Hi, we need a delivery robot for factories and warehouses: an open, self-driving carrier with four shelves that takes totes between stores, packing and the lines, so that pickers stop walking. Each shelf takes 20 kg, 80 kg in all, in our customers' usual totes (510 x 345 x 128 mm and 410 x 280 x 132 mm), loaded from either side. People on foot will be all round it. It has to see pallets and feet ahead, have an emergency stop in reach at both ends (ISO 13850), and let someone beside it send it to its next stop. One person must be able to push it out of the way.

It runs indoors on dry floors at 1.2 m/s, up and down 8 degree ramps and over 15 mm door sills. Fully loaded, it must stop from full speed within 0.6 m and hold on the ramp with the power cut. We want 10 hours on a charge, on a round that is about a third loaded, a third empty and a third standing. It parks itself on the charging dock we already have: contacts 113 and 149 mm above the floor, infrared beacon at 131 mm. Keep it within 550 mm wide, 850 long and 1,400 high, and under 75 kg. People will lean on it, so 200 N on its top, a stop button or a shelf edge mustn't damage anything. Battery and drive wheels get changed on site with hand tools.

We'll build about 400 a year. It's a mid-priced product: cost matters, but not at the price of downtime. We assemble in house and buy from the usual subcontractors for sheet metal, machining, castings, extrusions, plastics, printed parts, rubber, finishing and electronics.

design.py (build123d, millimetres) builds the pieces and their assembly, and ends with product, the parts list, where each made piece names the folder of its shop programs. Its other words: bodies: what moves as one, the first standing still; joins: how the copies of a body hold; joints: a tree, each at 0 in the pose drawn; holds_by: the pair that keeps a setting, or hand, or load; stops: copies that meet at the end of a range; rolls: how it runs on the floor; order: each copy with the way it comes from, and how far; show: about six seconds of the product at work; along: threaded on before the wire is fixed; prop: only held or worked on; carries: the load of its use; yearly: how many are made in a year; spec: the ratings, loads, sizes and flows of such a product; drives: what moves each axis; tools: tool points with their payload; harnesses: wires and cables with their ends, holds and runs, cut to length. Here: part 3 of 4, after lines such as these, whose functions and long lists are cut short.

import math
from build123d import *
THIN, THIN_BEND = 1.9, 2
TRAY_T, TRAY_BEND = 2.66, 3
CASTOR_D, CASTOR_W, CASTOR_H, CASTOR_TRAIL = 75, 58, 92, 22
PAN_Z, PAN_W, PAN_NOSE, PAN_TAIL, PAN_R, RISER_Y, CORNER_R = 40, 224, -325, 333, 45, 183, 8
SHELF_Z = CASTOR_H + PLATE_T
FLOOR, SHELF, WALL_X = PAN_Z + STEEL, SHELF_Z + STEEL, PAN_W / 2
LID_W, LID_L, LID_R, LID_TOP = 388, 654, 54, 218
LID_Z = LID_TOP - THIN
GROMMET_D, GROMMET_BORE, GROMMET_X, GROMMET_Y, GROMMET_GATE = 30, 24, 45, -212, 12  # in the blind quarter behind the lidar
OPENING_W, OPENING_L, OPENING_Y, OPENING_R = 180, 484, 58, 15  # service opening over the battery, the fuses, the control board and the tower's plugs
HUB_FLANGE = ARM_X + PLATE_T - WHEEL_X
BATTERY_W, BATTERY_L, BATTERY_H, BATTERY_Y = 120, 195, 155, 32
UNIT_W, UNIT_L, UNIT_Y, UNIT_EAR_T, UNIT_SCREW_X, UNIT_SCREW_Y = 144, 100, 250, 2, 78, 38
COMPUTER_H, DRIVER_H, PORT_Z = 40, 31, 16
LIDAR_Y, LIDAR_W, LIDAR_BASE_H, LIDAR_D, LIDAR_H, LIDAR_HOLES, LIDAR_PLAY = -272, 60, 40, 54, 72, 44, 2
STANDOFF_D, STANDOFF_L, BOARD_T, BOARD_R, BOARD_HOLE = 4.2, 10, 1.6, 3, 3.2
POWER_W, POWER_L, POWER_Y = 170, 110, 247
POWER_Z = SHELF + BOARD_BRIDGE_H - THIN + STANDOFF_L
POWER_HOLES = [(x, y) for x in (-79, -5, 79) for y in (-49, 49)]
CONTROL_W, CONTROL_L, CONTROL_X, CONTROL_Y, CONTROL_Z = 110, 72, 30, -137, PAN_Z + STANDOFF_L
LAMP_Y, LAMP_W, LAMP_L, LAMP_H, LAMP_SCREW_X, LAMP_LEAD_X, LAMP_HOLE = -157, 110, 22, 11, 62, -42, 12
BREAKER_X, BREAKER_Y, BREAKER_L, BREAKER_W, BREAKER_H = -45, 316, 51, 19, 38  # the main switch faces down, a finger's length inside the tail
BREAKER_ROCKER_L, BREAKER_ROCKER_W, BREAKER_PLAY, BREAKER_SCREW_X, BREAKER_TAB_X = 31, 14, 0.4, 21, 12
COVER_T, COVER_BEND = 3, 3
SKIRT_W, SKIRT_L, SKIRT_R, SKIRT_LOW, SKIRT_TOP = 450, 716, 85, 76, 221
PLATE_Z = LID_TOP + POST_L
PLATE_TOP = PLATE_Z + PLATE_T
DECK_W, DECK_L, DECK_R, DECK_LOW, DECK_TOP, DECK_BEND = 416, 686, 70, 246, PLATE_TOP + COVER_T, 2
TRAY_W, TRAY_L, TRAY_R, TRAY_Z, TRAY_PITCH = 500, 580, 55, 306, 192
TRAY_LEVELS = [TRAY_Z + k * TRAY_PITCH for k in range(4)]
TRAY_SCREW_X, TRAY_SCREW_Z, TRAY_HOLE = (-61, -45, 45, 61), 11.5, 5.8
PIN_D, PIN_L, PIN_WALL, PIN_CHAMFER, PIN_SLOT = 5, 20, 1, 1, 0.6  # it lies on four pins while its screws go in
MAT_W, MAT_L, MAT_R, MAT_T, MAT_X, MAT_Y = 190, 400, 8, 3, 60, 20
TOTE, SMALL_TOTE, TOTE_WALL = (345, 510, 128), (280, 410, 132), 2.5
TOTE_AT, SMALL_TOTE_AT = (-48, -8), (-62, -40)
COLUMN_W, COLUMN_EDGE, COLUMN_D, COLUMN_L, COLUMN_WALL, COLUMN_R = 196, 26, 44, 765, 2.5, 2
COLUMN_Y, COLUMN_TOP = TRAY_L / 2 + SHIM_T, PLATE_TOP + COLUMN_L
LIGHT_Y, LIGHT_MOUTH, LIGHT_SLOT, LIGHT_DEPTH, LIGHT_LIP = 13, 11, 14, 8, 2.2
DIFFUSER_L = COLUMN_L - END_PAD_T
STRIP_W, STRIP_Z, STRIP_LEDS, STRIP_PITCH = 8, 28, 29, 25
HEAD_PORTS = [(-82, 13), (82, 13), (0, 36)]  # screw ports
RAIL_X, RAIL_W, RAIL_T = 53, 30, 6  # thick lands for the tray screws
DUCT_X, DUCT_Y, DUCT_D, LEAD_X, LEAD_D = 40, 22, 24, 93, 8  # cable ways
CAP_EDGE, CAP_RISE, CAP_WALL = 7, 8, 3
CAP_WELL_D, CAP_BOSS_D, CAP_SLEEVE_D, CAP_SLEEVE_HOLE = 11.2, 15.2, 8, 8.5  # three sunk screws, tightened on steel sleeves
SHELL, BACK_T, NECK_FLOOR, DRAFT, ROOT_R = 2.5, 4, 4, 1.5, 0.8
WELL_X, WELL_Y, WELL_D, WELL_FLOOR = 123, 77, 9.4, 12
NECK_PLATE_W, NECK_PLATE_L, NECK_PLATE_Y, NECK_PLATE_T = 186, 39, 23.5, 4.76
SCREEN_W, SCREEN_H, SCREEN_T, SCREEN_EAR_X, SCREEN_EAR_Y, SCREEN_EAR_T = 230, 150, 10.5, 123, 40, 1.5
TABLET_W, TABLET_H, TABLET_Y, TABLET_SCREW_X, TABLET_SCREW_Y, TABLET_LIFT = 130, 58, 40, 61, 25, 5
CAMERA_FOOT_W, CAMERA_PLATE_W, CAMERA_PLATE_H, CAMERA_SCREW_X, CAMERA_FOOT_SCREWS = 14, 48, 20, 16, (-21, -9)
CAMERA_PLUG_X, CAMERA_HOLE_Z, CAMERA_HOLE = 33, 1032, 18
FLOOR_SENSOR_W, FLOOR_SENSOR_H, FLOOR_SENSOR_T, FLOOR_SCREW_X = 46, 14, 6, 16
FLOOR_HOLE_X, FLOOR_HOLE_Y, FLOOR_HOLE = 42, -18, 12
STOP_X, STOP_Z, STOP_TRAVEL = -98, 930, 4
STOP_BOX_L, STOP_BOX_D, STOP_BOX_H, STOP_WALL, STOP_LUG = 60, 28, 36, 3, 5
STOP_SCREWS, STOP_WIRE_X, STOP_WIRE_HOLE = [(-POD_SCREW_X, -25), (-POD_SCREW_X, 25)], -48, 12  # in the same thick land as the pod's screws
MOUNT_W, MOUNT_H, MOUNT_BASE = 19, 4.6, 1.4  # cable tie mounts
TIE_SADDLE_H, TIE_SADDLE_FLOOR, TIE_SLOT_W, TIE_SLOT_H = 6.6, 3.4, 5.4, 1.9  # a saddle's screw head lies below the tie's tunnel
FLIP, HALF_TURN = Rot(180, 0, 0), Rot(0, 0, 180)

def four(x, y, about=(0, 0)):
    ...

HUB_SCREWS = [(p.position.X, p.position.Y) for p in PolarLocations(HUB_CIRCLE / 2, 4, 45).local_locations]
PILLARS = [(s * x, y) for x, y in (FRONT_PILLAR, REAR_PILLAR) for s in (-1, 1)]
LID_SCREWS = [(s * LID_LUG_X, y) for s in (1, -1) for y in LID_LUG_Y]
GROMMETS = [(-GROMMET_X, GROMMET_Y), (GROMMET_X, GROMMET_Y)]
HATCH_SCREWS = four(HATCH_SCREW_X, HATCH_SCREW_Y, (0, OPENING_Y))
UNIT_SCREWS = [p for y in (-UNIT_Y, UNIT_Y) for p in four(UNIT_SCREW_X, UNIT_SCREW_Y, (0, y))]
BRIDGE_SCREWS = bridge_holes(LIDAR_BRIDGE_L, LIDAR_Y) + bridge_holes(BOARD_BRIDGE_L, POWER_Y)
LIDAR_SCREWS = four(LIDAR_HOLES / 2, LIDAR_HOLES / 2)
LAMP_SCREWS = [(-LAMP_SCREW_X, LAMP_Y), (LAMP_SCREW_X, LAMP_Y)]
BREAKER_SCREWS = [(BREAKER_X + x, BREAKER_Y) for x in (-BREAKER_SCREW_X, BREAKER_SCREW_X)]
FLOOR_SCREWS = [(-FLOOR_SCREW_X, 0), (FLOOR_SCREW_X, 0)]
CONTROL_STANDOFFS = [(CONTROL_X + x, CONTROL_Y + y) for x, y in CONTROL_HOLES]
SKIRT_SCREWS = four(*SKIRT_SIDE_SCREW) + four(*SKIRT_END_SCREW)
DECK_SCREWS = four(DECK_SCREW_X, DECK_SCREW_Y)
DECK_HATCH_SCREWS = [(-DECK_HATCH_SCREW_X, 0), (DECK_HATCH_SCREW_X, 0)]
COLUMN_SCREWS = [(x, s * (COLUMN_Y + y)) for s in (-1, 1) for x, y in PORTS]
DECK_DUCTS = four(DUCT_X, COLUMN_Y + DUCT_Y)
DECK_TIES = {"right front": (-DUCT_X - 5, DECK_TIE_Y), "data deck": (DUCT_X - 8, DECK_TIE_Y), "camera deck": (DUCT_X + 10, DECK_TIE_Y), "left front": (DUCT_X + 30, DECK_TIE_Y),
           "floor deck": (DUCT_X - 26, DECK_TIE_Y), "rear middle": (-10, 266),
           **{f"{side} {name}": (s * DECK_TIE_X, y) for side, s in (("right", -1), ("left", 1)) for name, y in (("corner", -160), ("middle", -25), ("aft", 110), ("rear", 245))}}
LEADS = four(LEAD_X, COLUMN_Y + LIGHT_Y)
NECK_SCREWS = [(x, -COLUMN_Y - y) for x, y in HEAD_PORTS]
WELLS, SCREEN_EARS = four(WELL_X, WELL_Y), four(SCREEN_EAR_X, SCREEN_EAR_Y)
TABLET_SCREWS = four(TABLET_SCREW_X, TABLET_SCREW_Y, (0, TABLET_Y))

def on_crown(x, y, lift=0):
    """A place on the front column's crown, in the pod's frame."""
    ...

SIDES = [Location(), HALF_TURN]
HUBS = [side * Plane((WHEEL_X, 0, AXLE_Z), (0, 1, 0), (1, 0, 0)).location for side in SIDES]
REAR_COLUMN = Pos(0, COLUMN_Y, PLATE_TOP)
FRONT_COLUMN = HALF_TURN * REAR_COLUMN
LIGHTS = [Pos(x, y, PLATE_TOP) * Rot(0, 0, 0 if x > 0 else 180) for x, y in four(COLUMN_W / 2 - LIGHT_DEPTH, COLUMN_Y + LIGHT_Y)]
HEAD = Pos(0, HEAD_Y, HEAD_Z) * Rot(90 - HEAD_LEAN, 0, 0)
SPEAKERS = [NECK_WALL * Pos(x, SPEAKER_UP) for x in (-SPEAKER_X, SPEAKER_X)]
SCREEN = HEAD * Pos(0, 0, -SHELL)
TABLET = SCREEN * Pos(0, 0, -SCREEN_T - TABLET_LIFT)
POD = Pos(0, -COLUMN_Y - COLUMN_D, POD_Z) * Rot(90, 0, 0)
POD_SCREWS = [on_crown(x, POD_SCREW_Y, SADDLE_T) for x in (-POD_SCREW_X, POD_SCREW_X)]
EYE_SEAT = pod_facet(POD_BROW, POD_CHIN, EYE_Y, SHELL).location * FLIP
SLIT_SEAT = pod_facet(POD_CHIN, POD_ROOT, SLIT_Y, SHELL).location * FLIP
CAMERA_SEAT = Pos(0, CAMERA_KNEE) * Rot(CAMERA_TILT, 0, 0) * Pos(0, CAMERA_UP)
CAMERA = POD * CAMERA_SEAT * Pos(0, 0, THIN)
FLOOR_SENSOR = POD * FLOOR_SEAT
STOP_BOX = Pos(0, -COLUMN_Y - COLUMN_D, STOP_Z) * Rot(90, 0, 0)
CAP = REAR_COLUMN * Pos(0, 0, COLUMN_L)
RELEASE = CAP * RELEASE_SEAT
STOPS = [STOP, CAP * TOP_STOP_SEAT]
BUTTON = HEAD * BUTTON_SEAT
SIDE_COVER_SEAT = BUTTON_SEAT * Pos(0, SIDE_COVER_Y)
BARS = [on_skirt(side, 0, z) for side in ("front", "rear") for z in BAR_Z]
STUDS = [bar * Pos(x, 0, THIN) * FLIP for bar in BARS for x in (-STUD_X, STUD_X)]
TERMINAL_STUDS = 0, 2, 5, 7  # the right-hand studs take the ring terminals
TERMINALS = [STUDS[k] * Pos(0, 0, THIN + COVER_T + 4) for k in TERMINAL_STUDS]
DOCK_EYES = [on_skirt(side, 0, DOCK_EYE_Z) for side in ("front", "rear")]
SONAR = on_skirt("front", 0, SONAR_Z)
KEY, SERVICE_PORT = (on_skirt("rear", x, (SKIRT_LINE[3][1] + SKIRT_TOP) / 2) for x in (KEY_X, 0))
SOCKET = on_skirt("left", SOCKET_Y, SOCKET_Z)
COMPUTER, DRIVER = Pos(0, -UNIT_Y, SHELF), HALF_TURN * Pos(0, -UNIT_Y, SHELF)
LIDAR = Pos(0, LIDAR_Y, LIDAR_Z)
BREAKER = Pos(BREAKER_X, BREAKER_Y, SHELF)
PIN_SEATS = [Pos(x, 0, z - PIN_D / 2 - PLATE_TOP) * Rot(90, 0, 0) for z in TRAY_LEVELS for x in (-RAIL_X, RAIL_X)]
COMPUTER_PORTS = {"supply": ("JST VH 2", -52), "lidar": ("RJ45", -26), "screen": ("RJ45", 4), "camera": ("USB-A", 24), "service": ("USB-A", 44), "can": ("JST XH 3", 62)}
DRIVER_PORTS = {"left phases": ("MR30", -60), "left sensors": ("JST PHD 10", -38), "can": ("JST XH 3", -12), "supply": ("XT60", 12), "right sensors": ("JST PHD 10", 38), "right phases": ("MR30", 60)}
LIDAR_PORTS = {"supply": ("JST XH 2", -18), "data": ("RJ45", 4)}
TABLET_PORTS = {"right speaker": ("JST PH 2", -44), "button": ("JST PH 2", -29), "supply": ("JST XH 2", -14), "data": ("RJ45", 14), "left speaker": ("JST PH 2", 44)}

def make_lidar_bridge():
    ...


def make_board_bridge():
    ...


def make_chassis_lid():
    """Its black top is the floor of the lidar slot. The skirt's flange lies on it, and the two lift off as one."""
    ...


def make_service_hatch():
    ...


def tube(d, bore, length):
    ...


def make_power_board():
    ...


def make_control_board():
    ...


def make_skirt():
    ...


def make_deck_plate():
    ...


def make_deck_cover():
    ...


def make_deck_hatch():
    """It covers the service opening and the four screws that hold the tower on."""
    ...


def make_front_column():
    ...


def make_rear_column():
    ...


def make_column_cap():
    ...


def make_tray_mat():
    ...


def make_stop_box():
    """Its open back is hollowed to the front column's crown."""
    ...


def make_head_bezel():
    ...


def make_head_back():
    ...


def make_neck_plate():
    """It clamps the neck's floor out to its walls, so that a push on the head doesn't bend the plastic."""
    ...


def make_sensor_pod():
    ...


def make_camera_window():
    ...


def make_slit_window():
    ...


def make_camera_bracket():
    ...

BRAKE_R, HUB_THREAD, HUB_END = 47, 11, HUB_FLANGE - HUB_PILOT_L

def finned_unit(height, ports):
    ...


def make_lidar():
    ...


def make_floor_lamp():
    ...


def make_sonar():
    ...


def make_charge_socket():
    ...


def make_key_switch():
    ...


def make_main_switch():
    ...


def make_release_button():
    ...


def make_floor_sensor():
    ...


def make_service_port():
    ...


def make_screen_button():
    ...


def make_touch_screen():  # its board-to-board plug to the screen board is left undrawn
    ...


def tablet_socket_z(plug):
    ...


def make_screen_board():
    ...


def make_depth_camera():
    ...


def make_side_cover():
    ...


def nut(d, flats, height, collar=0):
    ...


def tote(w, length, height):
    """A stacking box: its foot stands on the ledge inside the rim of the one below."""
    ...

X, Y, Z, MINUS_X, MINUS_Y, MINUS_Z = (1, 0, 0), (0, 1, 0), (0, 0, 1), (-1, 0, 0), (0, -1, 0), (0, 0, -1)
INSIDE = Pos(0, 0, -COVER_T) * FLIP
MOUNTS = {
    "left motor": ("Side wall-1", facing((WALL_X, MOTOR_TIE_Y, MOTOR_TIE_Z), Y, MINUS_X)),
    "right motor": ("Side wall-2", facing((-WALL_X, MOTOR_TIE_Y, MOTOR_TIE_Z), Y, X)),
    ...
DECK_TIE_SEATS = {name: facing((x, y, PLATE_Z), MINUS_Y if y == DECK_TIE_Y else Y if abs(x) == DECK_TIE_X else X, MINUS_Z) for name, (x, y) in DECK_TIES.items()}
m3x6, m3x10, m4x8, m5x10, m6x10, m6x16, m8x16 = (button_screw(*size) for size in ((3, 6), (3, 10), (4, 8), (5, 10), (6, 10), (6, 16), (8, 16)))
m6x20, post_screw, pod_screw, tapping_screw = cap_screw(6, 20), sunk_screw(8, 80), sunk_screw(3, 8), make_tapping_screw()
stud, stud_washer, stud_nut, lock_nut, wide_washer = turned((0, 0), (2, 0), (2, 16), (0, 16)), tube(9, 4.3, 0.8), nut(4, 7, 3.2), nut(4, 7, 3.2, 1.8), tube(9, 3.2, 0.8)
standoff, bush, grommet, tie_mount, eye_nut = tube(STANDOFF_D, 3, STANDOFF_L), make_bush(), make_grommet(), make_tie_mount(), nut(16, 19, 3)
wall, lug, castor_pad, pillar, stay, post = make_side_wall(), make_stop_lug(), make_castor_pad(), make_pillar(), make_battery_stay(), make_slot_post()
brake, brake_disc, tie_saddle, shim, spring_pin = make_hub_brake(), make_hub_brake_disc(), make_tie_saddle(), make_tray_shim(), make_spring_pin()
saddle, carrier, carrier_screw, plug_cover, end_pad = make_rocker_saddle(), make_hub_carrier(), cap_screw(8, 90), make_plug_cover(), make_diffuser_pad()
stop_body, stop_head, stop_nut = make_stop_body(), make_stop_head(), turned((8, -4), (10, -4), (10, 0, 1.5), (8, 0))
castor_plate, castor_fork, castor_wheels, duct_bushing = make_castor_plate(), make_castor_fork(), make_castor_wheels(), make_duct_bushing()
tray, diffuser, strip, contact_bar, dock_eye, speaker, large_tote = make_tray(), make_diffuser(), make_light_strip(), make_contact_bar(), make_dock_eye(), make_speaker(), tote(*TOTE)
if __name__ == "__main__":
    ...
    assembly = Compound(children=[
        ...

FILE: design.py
        DRIVER * finned_unit(DRIVER_H, DRIVER_PORTS),  # Motor driver-1
        *[Pos(x, y, SHELF + UNIT_EAR_T) * m3x6 for x, y in UNIT_SCREWS],  # Unit screw
        Pos(0, LIDAR_Y, SHELF) * make_lidar_bridge(),  # Lidar bridge-1
        Pos(0, POWER_Y, SHELF) * make_board_bridge(),  # Board bridge-1
        *[Pos(x, y, SHELF + THIN) * wide_washer for x, y in BRIDGE_SCREWS],  # Wide washer
        *[Pos(x, y, SHELF + THIN + 0.8) * m3x6 for x, y in BRIDGE_SCREWS],  # Bridge screw
        LIDAR * make_lidar(),  # Lidar-1
        *[LIDAR * Pos(x, y, -THIN) * FLIP * m3x6 for x, y in LIDAR_SCREWS],  # Lidar screw
        Pos(0, POWER_Y, POWER_Z) * make_power_board(),  # Power board-1
        Pos(CONTROL_X, CONTROL_Y, CONTROL_Z) * make_control_board(),  # Control board-1
        *[Pos(x, y, PAN_Z) * standoff for x, y in CONTROL_STANDOFFS],  # Standoff
        *[Pos(x, POWER_Y + y, POWER_Z - STANDOFF_L) * standoff for x, y in POWER_HOLES],  # Standoff
        *[Pos(x, y, CONTROL_Z + BOARD_T) * m3x6 for x, y in CONTROL_STANDOFFS],  # Board screw
        *[Pos(x, POWER_Y + y, POWER_Z + BOARD_T) * m3x6 for x, y in POWER_HOLES],  # Board screw
        Pos(0, LAMP_Y, PAN_Z) * FLIP * make_floor_lamp(),  # Floor lamp-1
        *[Pos(x, y, PAN_Z - UNIT_EAR_T) * FLIP * m3x6 for x, y in LAMP_SCREWS],  # Lamp screw
        BREAKER * make_main_switch(),  # Main switch-1
        *[Pos(x, y, SHELF_Z) * FLIP * m3x10 for x, y in BREAKER_SCREWS],  # Switch screw
        Location() * make_skirt(),  # Skirt-1
        *[Pos(x, y, SKIRT_TOP) * wide_washer for x, y in SKIRT_SCREWS],  # Wide washer
        *[Pos(x, y, SKIRT_TOP + 0.8) * m3x10 for x, y in SKIRT_SCREWS],  # Skirt screw
        *[place * contact_bar for place in BARS],  # Contact bar
        *[place * stud for place in STUDS],  # Contact stud
        *[place * Pos(0, 0, THIN + COVER_T) * stud_washer for place in STUDS],  # Contact washer
        *[place * Pos(0, 0, THIN + COVER_T + 0.8) * stud_nut for place in STUDS],  # Contact nut
        *[place * Pos(0, 0, 0.8) * lock_nut for place in TERMINALS],  # Terminal nut
        *[place * dock_eye for place in DOCK_EYES],  # Dock receiver
        *[place * INSIDE * eye_nut for place in DOCK_EYES],  # Dock receiver nut
        SONAR * make_sonar(),  # Ultrasonic sensor-1
        KEY * make_key_switch(),  # Key switch-1
        KEY * INSIDE * nut(12, 14, 2),  # Key switch nut-1
        SERVICE_PORT * make_service_port(),  # Service port-1
        SERVICE_PORT * INSIDE * nut(12, 14, 2),  # Service port nut-1
        SOCKET * make_charge_socket(),  # Charge socket-1
        SOCKET * INSIDE * nut(20, 23, 3),  # Charge socket nut-1
        Pos(0, 0, LID_Z) * make_chassis_lid(),  # Chassis lid-1
        *[Pos(x, y, LID_TOP) * m6x10 for x, y in LID_SCREWS],  # Lid screw, thread lock
        Pos(0, OPENING_Y, LID_TOP) * make_service_hatch(),  # Service hatch-1
        *[Pos(x, y, LID_TOP + THIN) * m3x6 for x, y in HATCH_SCREWS],  # Hatch screw
        *[Pos(x, y, LID_Z) * grommet for x, y in GROMMETS],  # Grommet
        *[Pos(x, y, LID_TOP) * post for x, y in PILLARS],  # Slot post
        Pos(0, 0, PLATE_Z) * make_deck_plate(),  # Deck plate-1
        *[Pos(x, y, PLATE_Z) * duct_bushing for x, y in DECK_DUCTS],  # Duct bushing
        *[place * tie_saddle for place in DECK_TIE_SEATS.values()],  # Tie saddle
        *[place * Pos(0, 0, MOUNT_BASE) * m3x6 for place in DECK_TIE_SEATS.values()],  # Saddle screw
        *[Pos(x, y, PLATE_TOP) * post_screw for x, y in PILLARS],  # Post screw
        Location() * make_deck_cover(),  # Deck cover-1
        Pos(0, 0, PLATE_TOP) * make_deck_hatch(),  # Deck hatch-1
        *[Pos(x, y, DECK_TOP) * m4x8 for x, y in DECK_SCREWS + DECK_HATCH_SCREWS],  # Deck screw
        FRONT_COLUMN * make_front_column(),  # Front column-1
        REAR_COLUMN * make_rear_column(),  # Rear column-1

        *[Pos(x, y, PLATE_Z) * FLIP * m6x20 for x, y in COLUMN_SCREWS],  # Column screw
        *[place * Pos(0, 0, STRIP_Z) * strip for place in LIGHTS],  # Light strip
        *[place * diffuser for place in LIGHTS],  # Diffuser
        *[place * Pos((LIGHT_DEPTH - LIGHT_LIP) / 2, 0, DIFFUSER_L) * end_pad for place in LIGHTS],  # Diffuser pad
        CAP * make_column_cap(),  # Column cap-1
        *[CAP * Pos(x, y) * tube(CAP_SLEEVE_D, 6.4, CAP_WALL) for x, y in HEAD_PORTS],  # Cap sleeve
        *[CAP * Pos(x, y, CAP_WALL) * m6x16 for x, y in HEAD_PORTS],  # Column cap screw
        RELEASE * make_release_button(),  # Release button-1
        RELEASE * Pos(0, 0, -CAP_WALL) * Rot(180, 0, 90) * nut(12, 14, 2),  # Release button nut-1
        *[Pos(0, 0, z) * tray for z in TRAY_LEVELS],  # Tray
        *[place * seat * Pos(0, 0, PIN_L - RAIL_T) * spring_pin for place in (REAR_COLUMN, FRONT_COLUMN) for seat in PIN_SEATS],  # Shelf pin
        *[side * Pos(0, COLUMN_Y, z) * Rot(90, 0, 0) * shim for z in TRAY_LEVELS for side in SIDES],  # Tray shim
        *[side * Pos(x, TRAY_L / 2 - TRAY_T, z + TRAY_SCREW_Z) * Rot(90, 0, 0) * m5x10 for z in TRAY_LEVELS for side in SIDES for x in TRAY_SCREW_X],  # Tray screw
        Pos(MAT_X, MAT_Y, TRAY_Z + TRAY_T) * make_tray_mat(),  # Tray mat-1
        STOP_BOX * make_stop_box(),  # Stop box-1
        *[STOP_BOX * on_crown(x, y, STOP_LUG) * m3x10 for x, y in STOP_SCREWS],  # Stop box screw
        *[place * stop_body for place in STOPS],  # Emergency stop body
        *[place * stop_head for place in STOPS],  # Emergency stop button
        *[place * Pos(0, 0, -STOP_WALL) * stop_nut for place in STOPS],  # Emergency stop nut
        HEAD * make_head_back(),  # Head back-1
        FRONT_COLUMN * Pos(0, 0, COLUMN_L + NECK_FLOOR) * make_neck_plate(),  # Neck plate-1
        *[Pos(x, y, COLUMN_TOP + NECK_FLOOR + NECK_PLATE_T) * m6x20 for x, y in NECK_SCREWS],  # Neck screw
        *[HEAD * place * speaker for place in SPEAKERS],  # Speaker
        HEAD * make_head_bezel(),  # Head bezel-1
        HEAD * SIDE_COVER_SEAT * make_side_cover(),  # Side cover-1
        BUTTON * make_screen_button(),  # Screen button-1
        BUTTON * Pos(0, 0, -SHELL) * FLIP * nut(7, 9, 2),  # Screen button nut-1
        SCREEN * make_touch_screen(),  # Touch screen-1
        *[SCREEN * Pos(x, y, -SCREEN_T) * FLIP * tapping_screw for x, y in SCREEN_EARS],  # Screen screw
        TABLET * make_screen_board(),  # Screen board-1
        *[TABLET * Pos(x, y, -BOARD_T) * FLIP * m3x6 for x, y in TABLET_SCREWS],  # Board screw
        *[HEAD * Pos(x, y, -WELL_FLOOR - SHELL) * FLIP * tapping_screw for x, y in WELLS],  # Head screw
        POD * make_camera_bracket(),  # Camera bracket-1
        CAMERA * make_depth_camera(),  # Depth camera-1
        *[POD * CAMERA_SEAT * Pos(x, 0) * FLIP * m3x6 for x in (-CAMERA_SCREW_X, CAMERA_SCREW_X)],  # Camera screw
        *[POD * Pos(0, y, THIN) * m3x6 for y in CAMERA_FOOT_SCREWS],  # Camera screw
        FLOOR_SENSOR * make_floor_sensor(),  # Floor sensor-1
        *[FLOOR_SENSOR * Pos(x, y, 3) * m3x6 for x, y in FLOOR_SCREWS],  # Sensor screw
        POD * make_sensor_pod(),  # Sensor pod-1
        POD * EYE_SEAT * make_camera_window(),  # Camera window-1
        POD * SLIT_SEAT * make_slit_window(),  # Slit window-1
        *[POD * place * pod_screw for place in POD_SCREWS],  # Pod screw
        *[place * tie_mount for _, place in MOUNTS.values()],  # Tie mount
        *[Pos(*TOTE_AT, TRAY_LEVELS[3] + TRAY_T + k * (TOTE[2] - 3)) * large_tote for k in range(2)],  # Tote
        Pos(*SMALL_TOTE_AT, TRAY_LEVELS[2] + TRAY_T) * tote(*SMALL_TOTE),  # Small tote-1
    ])


def copies(name, first, last=None):
    """Name-first to Name-last; with one number."""
    return [f"{name}-{k}" for k in (range(first, last + 1) if last else range(1, first + 1))]


def point(place, x=0, y=0, z=0):
    return [round(v, 3) for v in (place * Pos(x, y, z)).position]


def way(place, x=0, y=0, z=0):
    return [round(v, 5) for v in (place * Pos(x, y, z)).position - place.position]


def thread(male, d, pitch, z0, z1, x=0, y=0):
    return {"male": male, "d": d, "pitch": pitch, "from": [x, y, z0], "to": [x, y, z1]}


def made(folder, material, finish):
    return {"folder": folder, "material": material, "finish": finish}


def unit(name, material, finish, grams, *threads):
    return {"bought": name, "material": material, "finish": finish, "grams": grams} | ({"threads": list(threads)} if threads else {})


def put(names, source=None, travel=30):
    return {"put": [names] if isinstance(names, str) else names} | ({"from": list(source), "travel": travel} if source else {})


def group(name, source, travel, *steps):
    """A sub-assembly that is built aside and then put in."""
    return [{"group": name, "steps": list(steps)}, put("@" + name, source, travel)]


def mount(name):
    return f"Tie mount-{list(MOUNTS).index(name) + 1}" if name in MOUNTS else f"Tie saddle-{list(DECK_TIES).index(name) + 1}"


def mounts_on(copy):
    return [mount(name) for name, (on, _) in MOUNTS.items() if on == copy]


# ---------------------------------------------------------------- wiring
#
# Rails
#   VBAT       25.6 V   18 A              battery, through the main switch (a 30 A breaker under the tail) to the power board
#   DRIVE      25.6 V   14.5 A, 30 A peak 20 A breaker and two stop relays in series, by the drive supply to the motor driver
#   VSW        25.6 V   3.7 A             5 A breaker and key switch, to the three converters and the stop loops
#   FEED       25.6 V   0.4 A, 1.2 A peak 2 A resettable fuse, to stop loops A (first relay, brake current) and B (second, precharge and brake relays)
#   +12V       12 V     2 A               computer with its camera and service port, and lidar, by the supply loom
#   +12V_HEAD  12 V     1.8 A             screen board with its screen and amplifier, by the supply and tower looms
#   +12V_AUX   12 V     1.3 A             control board, which makes +12V_LIGHT (2 A fuse), 5 V and 3.3 V
#   charge     29.2 V   5.5 A             a current-limited charger at the front bars, rear bars or socket, each through a diode, then a 7.5 A breaker
#   The three blade breakers on the board are reset by turning the main switch off and on, so no fuse is ever changed.
# Loads and inputs
#   hub motors, their Hall sensors, encoders and thermistors: motor driver, by each motor's lead
#   brakes: power board, by each motor's lead. Springs apply them whenever a stop button, the key, a fuse or the controller cuts their current:
#     They lift on full voltage for 0.5 s and are held on half. A 33 V clamp takes their current when it is cut, so they bite in about 0.05 s.
#     2 x 12 N m then stop 146 kg from 1.2 m/s in 0.42 m (0.48 m if the tyres slide at a friction of 0.6), and hold it on 8 degrees, which takes 2 x 8.2.
#     Down such a slope the controller keeps to 0.5 m/s, from which they stop it in 0.3 m (0.45 m).
#     For pushing they are free only while the release button is held, with the key on and neither stop button pressed.
#   stop buttons, by the tower and supply looms: each loop runs through one contact of both buttons, and alone cuts the drives, their precharge and the brakes.
#     The controller reads both loops and DRIVE, and so finds a welded contact at each start.
#   lidar and screen board: computer, by Ethernet. Depth camera and service port: computer, by USB. Speakers and screen button: screen board.
#   floor sensor, dock receivers, ultrasonic sensor, floor lamp and light strips: control board.
#     The floor sensor sees feet and step edges from the skirt's nose to 0.9 m ahead, 0.8 m wide; the camera sees the floor from 0.54 m on.
#   CAN runs computer - control board - motor driver, with a stub to the battery, which reports its charge, current and temperature.
# Mean draw on a round that is a third each laden, empty and standing: electronics 42 W with the lights in one colour, traction (49 + 22) / 3 = 24 W,
#   brakes, relays and driver (7 + 2 + 2) x 2 / 3 = 7 W: 73 W, or 10.5 h from 768 Wh. Driving laden without a halt takes 102 W.
# Base, shell (skirt and lid) and tower are each wired on the bench, and plugged together through the service opening.


def header(board_name, ref, **more):
    return {"board": f"{board_name} board-1", "ref": ref} | more


def port(copy, place, ports, name, y=UNIT_L / 2, **more):
    plug, x = ports[name]
    return {"on": copy, "by": plug, "at": point(place, x, y, PORT_Z), "out": way(place, y=1), "row": way(place, x=1)} | more


def computer_port(name, **more):
    return port("Computer-1", COMPUTER, COMPUTER_PORTS, name, **more)


def driver_port(name, **more):
    return port("Motor driver-1", DRIVER, DRIVER_PORTS, name, **more)


def lidar_port(name):
    return port("Lidar-1", LIDAR, LIDAR_PORTS, name, LIDAR_W / 2)


def screen_port(name, **more):
    plug, x = TABLET_PORTS[name]
    return {"on": "Screen board-1", "by": plug, "at": point(TABLET, x, TABLET_Y - TABLET_H / 2, tablet_socket_z(plug)), "out": way(TABLET, y=-1), "row": X} | more


def wire_end(copy, by, at, out, row, pitch, **more):
    return {"on": copy, "by": by, "at": at, "out": out, "row": row, "pitch": pitch} | more


def ring_end(k, out):
    return {"on": f"Contact stud-{TERMINAL_STUDS[k] + 1}", "by": "ring M4", "at": point(TERMINALS[k]), "out": out, "row": way(TERMINALS[k], z=1)}


def dock_end(k):
    return wire_end(f"Dock receiver-{k + 1}", "lead", point(DOCK_EYES[k], z=-12), way(DOCK_EYES[k], z=-1), X, 1.2)


def ties(d, *names, **more):
    """Cable ties round a bundle of diameter d."""
    seats = {name: place for name, (_, place) in MOUNTS.items()} | DECK_TIE_SEATS
    return {name: {"tie": mount(name), "at": point(seats[name], z=(MOUNT_H if name in MOUNTS else TIE_SADDLE_H) + d / 2), "along": way(seats[name], x=1)} | more for name in names}


def wires(start, end, size, *cores, first=1, to=1):
    """Pin for pin from one end to the other; a core is (net, colour, amps)."""
    return [[net, f"{start}.{first + k}", f"{end}.{to + k}", f"{size} {colour}", amps] for k, (net, colour, amps) in enumerate(cores)]


BY_LENGTH, LABELLED = {"keyed": "each lead reaches only its own socket"}, {"keyed": "labelled"}
CAN = ("CANH", "yellow", 0.05), ("CANL", "green", 0.05), ("GND", "black", 0.05)
OPEN_BASE, OPEN_SHELL, OPEN_TOWER, OPEN_HEAD = "Bridge screw-8", mount("tail wall"), "Light strip-4", "Neck screw-3"
SHELL_ON, TOWER_ON = {"after": "@shell"}, {"after": "Post screw-4"}
DUCT_AT = -COLUMN_Y - DUCT_Y


def dock_cores(net):
    return ("+3V3", "red", 0.01), (net, "white", 0.01), ("GND", "black", 0.01)


def motor_leads(k, side, s):
    """The motor's own lead leaves through the axle, takes the rocker's travel in a quarter turn, and ends in two plugs over the opening in the floor."""
    phases = [(f"{side} {phase}".upper(), colour, 8) for phase, colour in zip("UVW", ("yellow", "green", "blue"))]
    signals = [(f"{side} {net}".upper(), colour, 0.05) for net, colour in (("5V", "red"), ("0V", "black"), ("HU", "yellow"), ("HV", "green"), ("HW", "blue"), ("A", "white"), ("B", "grey"), ("T1", "brown"), ("T2", "orange"))]
    coil = [("BRAKE", "red", 0.5), ("BRAKE_LOW", "black", 0.5)]
    spots = [*PolarLocations(1.7, len(phases)).local_locations, *PolarLocations(3.8, len(signals + coil)).local_locations]
    pins = {str(n): point(HUBS[k - 1] * spot, z=HUB_END) for n, spot in enumerate(spots, 1)}
    lead, phase_lead, signal_lead = (f"{side.title()} {kind} lead" for kind in ("motor", "phase", "signal"))
    power_pair, signal_pair = {"by": "MR30", "at": [s * 100, 138, 70], "row": X}, {"by": "Micro-Fit 2x6", "at": [s * 96, 138, 54], "row": X}
    return [{"name": lead, "after": OPEN_BASE,
             "ends": {"hub": {"on": f"Hub axle-{k}", "by": "lead", "at": point(HUBS[k - 1], z=HUB_END), "out": way(HUBS[k - 1], z=-1), "pins": pins},
                      "phases": power_pair | {"out": MINUS_Y, "mates": f"{phase_lead}.motor"}, "signals": signal_pair | {"out": MINUS_Y, "mates": f"{signal_lead}.motor"}},
             "holds": ties(8, f"{side} motor"),
             "runs": [{"via": ["hub", 135, [s * 84, 28, 92], f"{side} motor"], "cover": "sleeve"}, [f"{side} motor", 44, "phases"], [f"{side} motor", 47, "signals"]],
             "wires": wires("hub", "phases", "AWG16 silicone", *phases) + wires("hub", "signals", "AWG28 flex", *signals, first=4) + wires("hub", "signals", "AWG22 flex", *coil, first=13, to=10)},
            {"name": phase_lead, "after": OPEN_BASE,
             "ends": {"motor": power_pair | {"out": Y, "mates": f"{lead}.phases"}, "driver": driver_port(f"{side} phases", **BY_LENGTH)},
             "runs": [["motor", 95, "driver"]],
             "wires": wires("motor", "driver", "AWG16 silicone", *phases)},
            {"name": signal_lead, "after": OPEN_BASE,
             "ends": {"motor": signal_pair | {"out": Y, "mates": f"{lead}.signals"}, "driver": driver_port(f"{side} sensors", **BY_LENGTH), "brake": header("Power", f"J{6 + k}", keyed="either socket serves")},
             "runs": [["motor", 135, [s * 60, 166, 72], "driver"], ["motor", 275, [s * 90, 172, 120], [s * 35, 185, 190], "brake"]],
             "wires": wires("motor", "driver", "AWG28 flex", *signals) + wires("motor", "brake", "AWG22 flex", *coil, first=10)}]


def up_the_column(x, s=-1):
    y = COLUMN_Y + DUCT_Y
    return [x, s * (y - 26), PLATE_Z - 18], [x, s * (y + 2), PLATE_TOP], [x, s * y, PLATE_TOP + 60]


def through(grommet, x=0, y=0):
    return [GROMMETS[grommet][0] + x, GROMMETS[grommet][1] + y, LID_TOP]


def stop_end(k):
    return {"on": f"Emergency stop body-{k}", "by": "spade 2.8", "at": point(STOPS[k - 1], z=-28), "out": way(STOPS[k - 1], z=-1),
            "pins": {str(n): point(STOPS[k - 1], x, y, -28) for n, (x, y) in enumerate(four(3.5, 3.5), 1)}}


def inline(out, mate, **more):
    return {"by": "Micro-Fit 2x4", "at": [-75, -125, 158], "out": out, "row": X, "mates": mate} | more


LINK = {"DOCKED": "grey", "VOLTS": "brown", "K2_ON": "violet", "STOP_B": "yellow", "K1_ON": "blue", "STOP_A": "orange", "BRAKE_ON": "white", "DRIVE_VOLTS": "green"}  # signals between the boards
TOWER_CORES = [("+12V_HEAD", 3, "red", 1.8), ("FEED", 4, "brown", 1.1), ("FEED", 5, "brown", 0.06), ("FEED", 6, "brown", 0.01),
               ("GND", 9, "black", 1.8), ("LOOP_A", 10, "orange", 1.1), ("LOOP_B", 11, "yellow", 0.06), ("RELEASE", 12, "white", 0.01)]
PACK_PAIR = {"by": "XT60", "at": [-5, 152, 203], "row": Y}

HARNESSES = [
    # Base
    *motor_leads(1, "left", 1),
    *motor_leads(2, "right", -1),
    {"name": "Floor lamp lead", "after": "Unit screw-8",
     "ends": {"board": header("Control", "J7"), "lamp": wire_end("Floor lamp-1", "lead", [LAMP_LEAD_X, LAMP_Y, PAN_Z + 6], Z, Y, 1.6)},
     "runs": [["board", 60, "lamp"]],
     "wires": wires("board", "lamp", "AWG24", ("+12V_LIGHT", "red", 0.2), ("LAMP", "black", 0.2))},
    {"name": "Computer CAN", "after": "Unit screw-8",
     "ends": {"board": header("Control", "J4", **LABELLED), "computer": computer_port("can")},
     "runs": [{"via": ["board", 110, [45, -165, 92], "computer"], "cover": "twisted"}],
     "wires": wires("board", "computer", "AWG26", *CAN)},
    {"name": "Lidar Ethernet", "after": "Bridge screw-4",
     "ends": {"computer": computer_port("lidar", **LABELLED), "lidar": lidar_port("data")},
     "runs": [["computer", 155, [-20, -146, 156], "lidar"]],
     "cables": [{"kind": "Cat6 slim patch cable", "d": 3.8, "from": "computer", "to": "lidar"}]},
    {"name": "Control loom", "after": OPEN_BASE,
     "ends": {"link": header("Control", "J1"), "can": header("Control", "J2", **LABELLED), "power": header("Power", "J6"), "driver": driver_port("can")},
     "holds": ties(6, "control front", "control rear"),
     "runs": [["link", 170, [70, -92, 120], "control front"], {"via": ["can", 155, [80, -96, 120], "control front"], "cover": "twisted"}, {"via": ["control front", 150, "control rear"], "cover": "braid"},
              {"via": ["control rear", 210, [60, 145, 150], [-24, 175, 180], "power"], "cover": "tape"}, {"via": ["control rear", 155, [50, 150, 135], "driver"], "cover": "twisted"}],
     "wires": [*wires("link", "power", "AWG22", ("+12V_AUX", "red", 1.3), ("GND", "black", 1.3)),
               *[[net, f"link.{k}", f"power.{k}", f"AWG26 {colour}", 0.01] for k, (net, colour) in enumerate(LINK.items(), 3)], *wires("can", "driver", "AWG26", *CAN)]},
    {"name": "Supply loom", "after": OPEN_BASE,
     "ends": {"board": header("Power", "J5"), "computer": computer_port("supply"), "lidar": lidar_port("supply"), "tower": inline(Y, "Tower loom.base")},
     "holds": ties(6.5, "supply rear", "supply front"),
     "runs": [{"via": ["board", 135, "supply rear", 150, "supply front"], "cover": "braid"}, ["supply front", 165, "computer"], ["supply front", 230, [-50, -150, 160], "lidar"],
              {"via": ["supply front", 80, "tower"], "cover": "braid"}],
     "wires": [*[[net, f"board.{k + 6 * pin}", f"{end}.{1 + pin}", f"AWG22 {colour}", amps]
                 for k, (end, amps) in enumerate((("computer", 1.75), ("lidar", 0.25)), 1) for pin, (net, colour) in enumerate((("+12V", "red"), ("GND", "black")))],
               *[[net, f"board.{k}", f"tower.{pin}", f"AWG22 {colour}", amps] for pin, (net, k, colour, amps) in enumerate(TOWER_CORES, 1)]]},
    {"name": "Drive supply", "after": OPEN_BASE,
     "ends": {"board": header("Power", "J2", keyed="the battery's plug has the other gender"), "driver": driver_port("supply")},
     "runs": [["board", 150, [8, 180, 196], [-6, 156, 150], "driver"]],
     "wires": wires("board", "driver", "AWG12 silicone", ("GND", "black", 14.5), ("DRIVE", "red", 14.5))},
    {"name": "Main switch loom", "after": OPEN_BASE,
     "ends": {"pack": PACK_PAIR | {"out": X, "mates": "Battery lead.plug"}, "board": header("Power", "J1", keyed="the drive's plug has the other gender"),
              "switch": wire_end("Main switch-1", "spade 6.3", point(BREAKER, z=BREAKER_H), Z, X, 2 * BREAKER_TAB_X)},
     "holds": {"fork": {"at": [42, 182, 204], "along": Y}},
     "runs": [["pack", 54, "fork", 42, "board"], {"via": ["fork", 195, [5, 255, 200], "switch"], "cover": "sleeve"}],
     "wires": [["GND", "pack.1", "board.1", "AWG12 silicone black", 18], ["PACK", "pack.2", "switch.1", "AWG12 silicone red", 18], ["VBAT", "switch.2", "board.2", "AWG12 silicone red", 18]]},
    {"name": "Battery lead", "after": "Clamp screw-2",
     "ends": {"plug": PACK_PAIR | {"out": MINUS_X, "mates": "Main switch loom.pack"}, "pack": wire_end("Battery-1", "lead", [-45, BATTERY_Y + BATTERY_L / 2, 185], Y, Z, 5)},
     "runs": [["plug", 56, "pack"]],
     "wires": wires("plug", "pack", "AWG12 silicone", ("GND", "black", 18), ("PACK", "red", 18))},
    {"name": "Battery CAN", "after": "Clamp screw-2",
     "ends": {"board": header("Control", "J9"), "pack": wire_end("Battery-1", "lead", [BATTERY_W / 2, -40, 125], X, Z, 1.2)},
     "runs": [{"via": ["board", 135, [78, -70, 115], "pack"], "cover": "twisted"}],
     "wires": wires("board", "pack", "AWG26", *CAN[:2])},
    # Shell
    {"name": "Nose loom", "after": OPEN_SHELL,
     "ends": {"dock": header("Control", "J5", **LABELLED, **SHELL_ON), "range": header("Control", "J6", **SHELL_ON), "receiver": dock_end(0),
              "sensor": wire_end("Ultrasonic sensor-1", "lead", point(SONAR, 29, 0, -9), X, way(SONAR, y=1), 1.2)},
     "holds": ties(3.2, "nose", "nose wall"),
     "runs": [["dock", 220, [78, -160, 105], "nose"], {"via": ["range", 210, [82, -164, 105], "nose"], "cover": "tape"},
              ["nose", 165, [108, -318, 192], "nose wall", 130, [25, -315, 145], "receiver"], ["nose wall", 60, "sensor"]],
     "wires": [*wires("dock", "receiver", "AWG26", *dock_cores("IR_FRONT")),
               *wires("range", "sensor", "AWG26", ("+3V3", "red", 0.02), ("TRIG", "yellow", 0.01), ("ECHO", "white", 0.01), ("GND", "black", 0.02))]},
    {"name": "Tail loom", "after": OPEN_SHELL,
     "ends": {"dock": header("Control", "J3", **LABELLED, **SHELL_ON), "computer": computer_port("service", **LABELLED, **SHELL_ON), "receiver": dock_end(1),
              "port": {"on": "Service port-1", "by": "USB-C", "at": point(SERVICE_PORT, z=-14), "out": way(SERVICE_PORT, z=-1), "row": way(SERVICE_PORT, y=1), "exit": X}},
     "holds": ties(4.9, "tail rear", "tail middle", "tail front") | ties(2.2, "tail wall"),
     "runs": [["dock", 215, [88, -98, 180], "tail front"], ["computer", 180, [85, -108, 158], "tail front"], ["tail front", 158, "tail middle", 158, "tail rear", 135, "port"],
              ["tail rear", 130, "tail wall", 125, [40, 318, 122], "receiver"]],
     "cables": [{"kind": "USB cable", "d": 3.6, "from": "computer", "to": "port", "amps": 0.5}],
     "wires": wires("dock", "receiver", "AWG26", *dock_cores("IR_REAR"))},
    {"name": "Charge loom", "after": OPEN_SHELL,
     "ends": {"board": header("Power", "J3", **SHELL_ON), "socket": wire_end("Charge socket-1", "solder", point(SOCKET, z=-16), way(SOCKET, z=-1), Y, 7.6),
              "front low": ring_end(0, MINUS_X), "front high": ring_end(1, MINUS_X), "rear low": ring_end(2, MINUS_X), "rear high": ring_end(3, way(TERMINALS[3], y=-1))},
     "holds": ties(5, "flank", "charge rear", "charge middle", "charge front", "charge nose", "front wall") | ties(5.8, "rear wall") | ties(2.4, "rear corner"),
     "runs": [["board", 110, [50, 322, 186], "rear wall"], ["board", 100, "flank", 175, [182, 215, 170], "socket"], ["rear wall", 42, "rear high"], ["rear wall", 115, "rear corner", 75, "rear low"],
              ["rear wall", 170, [-80, 305, 185], "charge rear", 158, "charge middle", 158, "charge front", 165, "charge nose", 160, "front wall", 95, "front low"], ["front wall", 70, "front high"]],
     "wires": [[net, f"board.{k}", end, "AWG18 " + ("black" if net == "GND" else "red") + " silicone", 5.5] for k, (net, end) in enumerate(
         (("FRONT_BAR", "front high.1"), ("REAR_BAR", "rear high.1"), ("SOCKET", "socket.1"), ("GND", "front low.1"), ("GND", "rear low.1"), ("GND", "socket.2")), 1)]},
    {"name": "Key lead", "after": OPEN_SHELL,
     "ends": {"board": header("Power", "J4", **SHELL_ON), "key": wire_end("Key switch-1", "solder", point(KEY, z=-21), way(KEY, z=-1), X, 6)},
     "runs": [["board", 150, [-55, 285, 180], "key"]],
     "wires": wires("board", "key", "AWG20", ("KEY", "red", 3.7), ("VSW", "orange", 3.7))},
    # Tower
    {"name": "Tower loom", "after": OPEN_TOWER,
     "ends": {"base": inline(MINUS_Y, "Supply loom.tower", **TOWER_ON), "lights": header("Control", "J8", fitted_in_place=True, **TOWER_ON),
              "screen": screen_port("supply"), "front stop": stop_end(1), "top stop": stop_end(2),
              "release": wire_end("Release button-1", "solder", point(RELEASE, z=-20), way(RELEASE, z=-1), X, 5),
              **{f"strip {k}": wire_end(f"Light strip-{k}", "solder", point(place, 1.4, 0, STRIP_Z), MINUS_Z, Y, 2.2) for k, place in enumerate(LIGHTS, 1)}},
     "holds": ties(6.8, "right front") | ties(5, "right corner", "right middle", "right aft", "right rear") | ties(2.8, "rear middle") | ties(3.2, "left front") | ties(2.2, "left corner", "left middle", "left aft", "left rear")
              | {"foot": {"at": [-GROMMET_X, GROMMET_Y, LID_Z - 8], "along": Z}, "fork": {"at": [-DUCT_X, DUCT_AT, STOP_Z - 50], "along": Z}} | ties(3.2, "supply neck", after=OPEN_HEAD),
     "runs": [{"via": ["base", 112, "foot", 85, "right front", 688, *up_the_column(-DUCT_X), "fork"], "cover": "braid"}, {"via": ["lights", 235, [30, -130, 120], [-30, -170, 182], "foot"], "cover": "tape"},
              {"via": ["fork", 85, point(STOP_BOX * on_crown(STOP_WIRE_X, 0)), "front stop"], "cover": "sleeve"}, ["fork", 213, "supply neck", 125, "screen"],
              {"via": ["lights", 270, [70, -150, 150], through(1, 7), "left front"], "cover": "tape"},
              *[run for side, s, k, to_strip, to_corner in (("right", -1, 0, 120, 140), ("left", 1, 1, 105, 125)) for run in (
                  [f"{side} front", to_strip, [*LEADS[k], PLATE_Z], f"strip {k + 1}"],
                  [f"{side} front", to_corner, [s * 85, -203, PLATE_Z - 7], f"{side} corner", 137, f"{side} middle", 137, f"{side} aft", 137, f"{side} rear", 120, [*LEADS[k + 2], PLATE_Z], f"strip {k + 3}"])],
              {"via": ["right rear", 878, *up_the_column(-DUCT_X, 1), "top stop"], "cover": "sleeve"},
              ["right rear", 132, "rear middle"], {"via": ["rear middle", 870, *up_the_column(DUCT_X, 1), "release"], "cover": "sleeve"}],
     "wires": [*[wire for k in range(1, 5) for wire in wires("lights", f"strip {k}", "AWG26", ("+12V_LIGHT", "red", 0.25), (f"DATA{k}", "green", 0.01), ("GND", "black", 0.25), first=3 * k - 2)],
               ["+12V_HEAD", "base.1", "screen.1", "AWG22 red", 1.8], ["GND", "base.5", "screen.2", "AWG22 black", 1.8],
               ["FEED", "base.4", "release.1", "AWG22 brown", 0.01], ["RELEASE", "release.2", "base.8", "AWG22 white", 0.01],
               *[wire for k, (loop, colour, amps) in enumerate((("A", "orange", 1.1), ("B", "yellow", 0.05))) for wire in (
                   ["FEED", f"base.{2 + k}", f"front stop.{1 + 2 * k}", "AWG22 brown", amps],
                   [f"LINK_{loop}", f"front stop.{2 + 2 * k}", f"top stop.{1 + 2 * k}", f"AWG22 {colour}", amps],
                   [f"LOOP_{loop}", f"top stop.{2 + 2 * k}", f"base.{6 + k}", f"AWG22 {colour}", amps])]]},
    {"name": "Camera USB", "after": OPEN_TOWER,
     "ends": {"computer": computer_port("camera", **LABELLED, **TOWER_ON),
              "camera": {"on": "Depth camera-1", "by": "USB-C", "at": point(CAMERA, CAMERA_PLUG_X), "out": way(CAMERA, z=-1), "row": X}},
     "holds": ties(3.6, "camera deck"),
     "runs": [["computer", 210, through(1, 1), "camera deck", 875, *up_the_column(DUCT_X + 4), [CAMERA_PLUG_X, -304, 1000], "camera"]],
     "cables": [{"kind": "USB cable", "d": 3.6, "from": "computer", "to": "camera", "amps": 0.4}]},
    {"name": "Floor sensor lead", "after": OPEN_TOWER,
     "ends": {"board": header("Control", "J10", **TOWER_ON),
              "sensor": {"on": "Floor sensor-1", "by": "JST GH 4", "at": point(FLOOR_SENSOR, FLOOR_SENSOR_W / 2, 0, FLOOR_SENSOR_T / 2), "out": X, "row": way(FLOOR_SENSOR, y=1)}},
     "holds": ties(3, "floor deck"),
     "runs": [{"via": ["board", 285, [62, -165, 150], through(1, -2, 7), "floor deck", 840, *up_the_column(DUCT_X), [FLOOR_HOLE_X + 6, DUCT_AT, 960], point(POD * on_crown(FLOOR_HOLE_X, FLOOR_HOLE_Y)), "sensor"], "cover": "sleeve"}],
     "wires": wires("board", "sensor", "AWG28", ("+5V", "red", 0.14), ("FLOOR_TX", "yellow", 0.01), ("FLOOR_RX", "white", 0.01), ("GND", "black", 0.14))},
    {"name": "Screen Ethernet", "after": OPEN_TOWER,
     "ends": {"computer": computer_port("screen", **LABELLED, **TOWER_ON), "screen": screen_port("data")},
     "holds": ties(3.8, "data deck") | ties(3.8, "data neck", after=OPEN_HEAD),
     "runs": [["computer", 215, through(1, -6), "data deck", 905, *up_the_column(DUCT_X - 4), [DUCT_X + 10, DUCT_AT, 960], [DUCT_X + 3, DUCT_AT + 6, COLUMN_TOP], "data neck", 112, "screen"]],
     "cables": [{"kind": "Cat6 slim patch cable", "d": 3.8, "from": "computer", "to": "screen"}]},
    *[{"name": f"{side.title()} speaker lead", "after": OPEN_HEAD,
       "ends": {"board": screen_port(f"{side} speaker", **LABELLED), "speaker": wire_end(f"Speaker-{k}", "solder", point(HEAD * place, 0, 20, 11), way(HEAD * place, z=1), X, 6)},
       "runs": [["board", 90, [s * 70, -319, 1135], "speaker"]],
       "wires": wires("board", "speaker", "AWG26", (f"SPK{k}+", "red", 1), (f"SPK{k}-", "black", 1))}
      for k, side, s, place in zip((1, 2), ("right", "left"), (-1, 1), SPEAKERS)],
    {"name": "Screen button lead", "after": "Board screw-14",
     "ends": {"board": screen_port("button", **LABELLED), "button": wire_end("Screen button-1", "solder", point(BUTTON, z=-14), way(BUTTON, z=-1), way(BUTTON, y=1), 3)},
     "runs": [["board", 120, "button"]],
     "wires": wires("board", "button", "AWG26", ("WAKE", "white", 0.01), ("GND", "black", 0.01))},
]

HUB = "6.5 inch flange-mounted servo hub motor 24 V 250 W, 9.5 N m rated, 25 N m peak, with 1024-line encoder, Hall sensors, thermistor and spring-applied brake 12 N m"
CASTOR = "low twin-wheel swivel castor 75, ball bearing, plate 76 x 48, 80 kg"
STOP_BUTTON = "short-body emergency stop M16 with locating lug, 30 mm mushroom, latching, 2 NC 3 A, 2.8 mm tabs"
DOCK_RECEIVER = "infrared dock receiver 3.3 V, M16 panel mount, with lead"
KEY_SWITCH = "key switch 12 mm, double-D body, off-on, 30 V 5 A, with key"
USB_PORT = "USB-C panel feed-through M12, socket to socket, with dust flap"
CHARGE_SOCKET = "GX20 panel socket, front flange, double-D body, 2 pins, 10 A"
PUSH_BUTTON = "miniature push button M7, momentary, solder tabs"
FLUSH_BUTTON = "flush push button M12, momentary, 36 V 2 A, solder tabs"
WHITE_PAINT, WHITE_PLASTIC, BLACK_PAINT = "#f1eeee paint", "#f1eeee plastic", "black paint"
S235, S355, BAR_STEEL = "mild steel S235", "structural steel S355", "free-cutting steel 11SMnPb30"
DRIVE_SIDES = [(1, "left", 1), (2, "right", -1)]
CORNERS = ["front right", "front left", "rear right", "rear left"]
STOP_NAMES = ["front stop button", "top stop button"]


def hub_fixed(k):
    return [f"Hub {part}-{k}" for part in ("axle", "brake", "stator", "winding", "encoder")] + copies("Hub bearing inner ring", 2 * k - 1, 2 * k)


def hub_turning(k):
    return [f"Hub {part}-{k}" for part in ("rotor", "rim", "cover", "brake disc", "tyre")] + copies("Hub bearing outer ring", 2 * k - 1, 2 * k)


def rocker(k):
    """Rocker 1, the left one, carries castor 2."""
    c = 3 - k
    return [f"Rocker arm-{k}", f"Rocker sleeve-{k}", f"Castor pad-{c}", f"Castor plate-{c}", *copies("Castor screw", 4 * c - 3, 4 * c),
            f"Rocker saddle-{k}", f"Hub carrier-{k}", *copies("Carrier pin", 2 * k - 1, 2 * k), *copies("Carrier screw", 2 * k - 1, 2 * k),
            *copies("Bush", 2 * k - 1, 2 * k), *copies("Motor screw", 4 * k - 3, 4 * k), *hub_fixed(k)]


def rocker_steps(k, side, s):
    out, inward = (s, 0, 0), (-s, 0, 0)
    return [*group(f"{side} rocker", out, 90,
                   put(f"Rocker arm-{k}"), put(f"Rocker sleeve-{k}", out), put([f"Castor pad-{3 - k}", f"Rocker saddle-{k}"], MINUS_Z),
                   put(f"Bush-{2 * k - 1}", inward), put(f"Bush-{2 * k}", out)),
            put(f"Pivot washer-{k}", out), put(f"Pivot screw-{k}", out),
            *group(f"{side} drive", MINUS_Z, 200,
                   put(f"Hub carrier-{k}"), put(copies("Carrier pin", 2 * k - 1, 2 * k), Z), put(hub_fixed(k) + hub_turning(k), out), put(copies("Motor screw", 4 * k - 3, 4 * k), inward)),
            put(copies("Carrier screw", 2 * k - 1, 2 * k), MINUS_Z, 100)]


def castor_steps(k):
    """The wheels are swivelled half round for the second pair of screws."""
    return [put([f"Castor {part}-{k}" for part in ("plate", "fork", "wheels")], MINUS_Z, 60), put(copies("Castor screw", 4 * k - 3, 4 * k - 2), MINUS_Z, CASTOR_H),
            put(copies("Castor screw", 4 * k - 1, 4 * k), MINUS_Z, CASTOR_H) | {"aside": {f"Castor wheels-{k}": [0, -2 * CASTOR_TRAIL, 0]}}]


def contact_steps(k):
    out, inward = way(BARS[k - 1], z=1), way(BARS[k - 1], z=-1)
    return [*group(f"contact {k}", out, 30, put(f"Contact bar-{k}"), put(copies("Contact stud", 2 * k - 1, 2 * k), out)),
            put(copies("Contact washer", 2 * k - 1, 2 * k), inward), put(copies("Contact nut", 2 * k - 1, 2 * k), inward), put(f"Terminal nut-{k}", inward)]

def panel_steps(name, k, place):
    return [put(f"{name}-{k}", way(place, z=1)), put(f"{name} nut-{k}", way(place, z=-1))]


def tray_steps(k):
    return [put(f"Tray-{k}", X, 520), put(copies("Tray shim", 2 * k - 1, 2 * k), Z), put(copies("Tray screw", 8 * k - 7, 8 * k - 4), MINUS_Y), put(copies("Tray screw", 8 * k - 3, 8 * k), Y)]


product = {
    "name": "Four-tray indoor delivery robot",
    "yearly": 400,
    "pieces": {
        "Chassis pan": made("chassis_pan", S235, BLACK_PAINT),
        "Side wall": made("side_wall", S235, BLACK_PAINT),
        "Pivot shaft": made("pivot_shaft", S355, BLACK_PAINT),
        "Stop lug": made("stop_lug", S235, BLACK_PAINT),
        "Lid lug": made("stop_lug", S235, BLACK_PAINT),
        "Castor pad": made("castor_pad", S235, BLACK_PAINT),
        "Rocker arm": made("rocker_arm", S235, BLACK_PAINT),
        "Rocker sleeve": made("rocker_sleeve", S235, BLACK_PAINT),
        "Rocker saddle": made("rocker_saddle", S235, BLACK_PAINT),
        "Hub carrier": made("hub_carrier", "aluminium 6061-T6", "black anodised aluminium"),
        "Plug cover": made("plug_cover", "aluminium 5052-H32", BLACK_PAINT),
        "Battery cradle": made("battery_cradle", S235, BLACK_PAINT),
        "Chassis lid": made("chassis_lid", S235, BLACK_PAINT),
        "Service hatch": made("service_hatch", "aluminium 5052-H32", BLACK_PAINT),
        "Neck plate": made("neck_plate", S235, "zinc steel"),
        "Battery clamp": made("battery_clamp", S235, "zinc steel"),
        "Lidar bridge": made("lidar_bridge", S235, "zinc steel"),
        "Board bridge": made("board_bridge", S235, "zinc steel"),
        "Camera bracket": made("camera_bracket", S235, "zinc steel"),
        "Pillar": made("pillar", BAR_STEEL, "zinc steel"),
        "Battery stay": made("battery_stay", BAR_STEEL, "zinc steel"),
        "Slot post": made("slot_post", BAR_STEEL, "blackened steel"),
        "Battery pad": made("battery_pad", "foam", "black rubber"),  # closed-cell EPDM, 35 kPa at 25%
        "Power board": made("power_board", "FR4", "green"),
        "Control board": made("control_board", "FR4", "green"),
        "Skirt": made("skirt", "ABS", WHITE_PLASTIC),
        "Contact bar": made("contact_bar", "brass C260", "nickel"),
        "Deck plate": made("deck_plate", "aluminium 6061-T6", "black anodised aluminium"),
        "Deck cover": made("deck_cover", "ABS", WHITE_PLASTIC),
        "Deck hatch": made("deck_hatch", "ABS", WHITE_PLASTIC),
        "Front column": made("front_column", "aluminium 6063-T6", WHITE_PAINT),
        "Rear column": made("rear_column", "aluminium 6063-T6", WHITE_PAINT),
        "Diffuser": made("diffuser", "PC", "#38b6ff plastic"),
        "Diffuser pad": made("diffuser_pad", "foam", "white rubber"),
        "Column cap": made("column_cap", "ABS", WHITE_PLASTIC),
        "Tray": made("tray", "aluminium 5052-H32", WHITE_PAINT),
        "Tray shim": made("tray_shim", "aluminium 5052-H32", "aluminium"),
        "Tray mat": made("tray_mat", "rubber EPDM", "#2a2633 rubber"),
        "Stop box": made("stop_box", "PA12", WHITE_PAINT),
        "Head back": made("head_back", "ABS", WHITE_PLASTIC),
        "Head bezel": made("head_bezel", "ABS", WHITE_PLASTIC),
        "Sensor pod": made("sensor_pod", "ABS", WHITE_PLASTIC),
        "Camera window": made("camera_window", "acrylic", "black plastic"),  # passes infrared
        "Slit window": made("slit_window", "acrylic", "black plastic"),
        "Hub axle": unit(HUB, "steel", "steel", 150),
        "Hub brake": unit(HUB, "steel and copper", "blackened steel", 800, *[thread(False, 6, 1, HUB_FLANGE, HUB_FLANGE + HUB_THREAD, *p) for p in HUB_SCREWS]),
        "Hub brake disc": unit(HUB, "friction lining on aluminium", "dark grey paint", 50),
        "Hub stator": unit(HUB, "electrical steel", "steel", 1690),
        "Hub winding": unit(HUB, "copper", "copper", 500),
        "Hub encoder": unit(HUB, "FR4", "green", 15),
        "Hub bearing inner ring": unit(HUB, "bearing steel", "steel", 16),
        "Hub bearing outer ring": unit(HUB, "bearing steel", "steel", 24),
        "Hub rotor": unit(HUB, "steel and magnets", "nickel", 720),
        "Hub rim": unit(HUB, "aluminium", BLACK_PAINT, 490),
        "Hub cover": unit(HUB, "aluminium", BLACK_PAINT, 130),
        "Hub tyre": unit(HUB, "rubber", "black rubber", 340),
        "Castor plate": unit(CASTOR, "steel", "zinc steel", 160),
        "Castor fork": unit(CASTOR, "steel", BLACK_PAINT, 200),
        "Castor wheels": unit(CASTOR, "polyurethane on nylon", "#55575a plastic", 220),
        "Battery": unit("LiFePO4 battery pack 25.6 V 30 Ah with protection board, thermistor, CAN charge gauge, carrying straps and XT60 lead", "cells in a sleeve", "#2166c4 plastic", 6500),
        "Computer": unit("fanless navigation computer 12 V 15 W, 2 x Ethernet, USB, CAN", "aluminium", "dark grey paint", 650),
        "Motor driver": unit("two-channel hub servo driver 24 V, 2 x 15 A, 30 A peak, CAN", "aluminium", "black anodised aluminium", 450),
        "Lidar": unit("lidar scanner 270 degrees, 25 m, 12 V 3 W, Ethernet", "PC", "black plastic", 180, *[thread(False, 3, 0.5, 0, 7, *p) for p in LIDAR_SCREWS]),
        "Depth camera": unit("depth camera 82 x 20 x 20, USB, 5 V 2 W", "aluminium", "dark grey paint", 45, *[thread(False, 3, 0.5, 0, 6, x) for x in (-CAMERA_SCREW_X, CAMERA_SCREW_X)]),
        "Floor sensor": unit("time-of-flight range sensor, 8 x 8 zones over 45 x 45 degrees, 4 m, UART, 5 V 0.7 W", "PC", "black plastic", 5),
        "Touch screen": unit("10.1 inch touch screen 1280 x 800, 3 W, board-to-board connector", "glass and steel", "#1d2548 plastic", 420,
                             *[thread(False, 3, 0.5, -SCREEN_T - TABLET_LIFT, 1 - SCREEN_T, *p) for p in TABLET_SCREWS]),
        "Screen board": unit("tablet mainboard 12 V 6 W with Wi-Fi, aerials and 2 x 5 W amplifier", "FR4", "green", 85),
        "Speaker": unit("loudspeaker 66 x 19, 4 ohm, 5 W", "steel", BLACK_PAINT, 70),
        "Light strip": unit("addressable RGB LED strip 12 V 3 W, 8 x 725, self-adhesive", "polyimide", "white plastic", 12),
        "Floor lamp": unit("LED lamp module 12 V 2 W with lead", "PC", "#dcfff4 plastic", 30),
        "Ultrasonic sensor": unit("two-probe ultrasonic range sensor 3.3 V, self-adhesive, with lead", "ABS", "black plastic", 20),
        "Dock receiver": unit(DOCK_RECEIVER, "PC", "#33262a plastic", 6, thread(True, 16, 1, -12, 0)),
        "Dock receiver nut": unit(DOCK_RECEIVER, "PA6", "black plastic", 1, thread(False, 16, 1, 0, 3)),
        "Main switch": unit("rocker switch and circuit breaker, one pole, 30 A 80 V DC, M3 inserts, 6.3 mm tabs", "PBT", "black plastic", 65, *[thread(False, 3, 0.5, 0, 8, x) for x in (-BREAKER_SCREW_X, BREAKER_SCREW_X)]),
        "Release button": unit(FLUSH_BUTTON, "brass", "nickel", 7, thread(True, 12, 1, -12, 0)),
        "Release button nut": unit(FLUSH_BUTTON, "brass", "nickel", 1, thread(False, 12, 1, 0, 2)),
        "Key switch": unit(KEY_SWITCH, "zinc", "nickel", 18, thread(True, 12, 1, -17, 0)),
        "Key switch nut": unit(KEY_SWITCH, "brass", "nickel", 1, thread(False, 12, 1, 0, 2)),
        "Service port": unit(USB_PORT, "PA6", "#c9c6c4 plastic", 5, thread(True, 12, 1, -14, 0)),
        "Service port nut": unit(USB_PORT, "brass", "nickel", 1, thread(False, 12, 1, 0, 2)),
        "Charge socket": unit(CHARGE_SOCKET, "zinc", "nickel", 17, thread(True, 20, 1, -12, 0)),
        "Charge socket nut": unit(CHARGE_SOCKET, "brass", "nickel", 3.5, thread(False, 20, 1, 0, 3)),
        "Screen button": unit(PUSH_BUTTON, "PA6", WHITE_PLASTIC, 1.5, thread(True, 7, 0.75, -8, 0)),
        "Screen button nut": unit(PUSH_BUTTON, "brass", "nickel", 0.5, thread(False, 7, 0.75, 0, 2)),
        "Emergency stop body": unit(STOP_BUTTON, "PA6", "black plastic", 10, thread(True, 16, 1, -10, 0)),
        "Emergency stop button": unit(STOP_BUTTON, "PA6", "#9c1420 plastic", 6),
        "Emergency stop nut": unit(STOP_BUTTON, "PA6", "grey plastic", 1.5, thread(False, 16, 1, -4, 0)),
        "Bush": unit("flanged composite bush 20 x 23 x 16.5, flange 30", "mild steel strip with sintered bronze and PTFE lining", "tin-plated steel", 15.82),
        "Pivot washer": unit("large or penny washer M8, 30 x 1.5, zinc steel", "mild steel", "zinc steel", 7.67),
        "Cap sleeve": unit("round spacer 8 x 6.4 x 3, zinc steel", "mild steel", "zinc steel", 0.43),
        **{f"{name} pin": unit("slotted spring pin ISO 8752 5 x 20, heavy duty, 17.54 kN", "spring steel", "oiled spring steel", 1.82) for name in ("Shelf", "Carrier")},
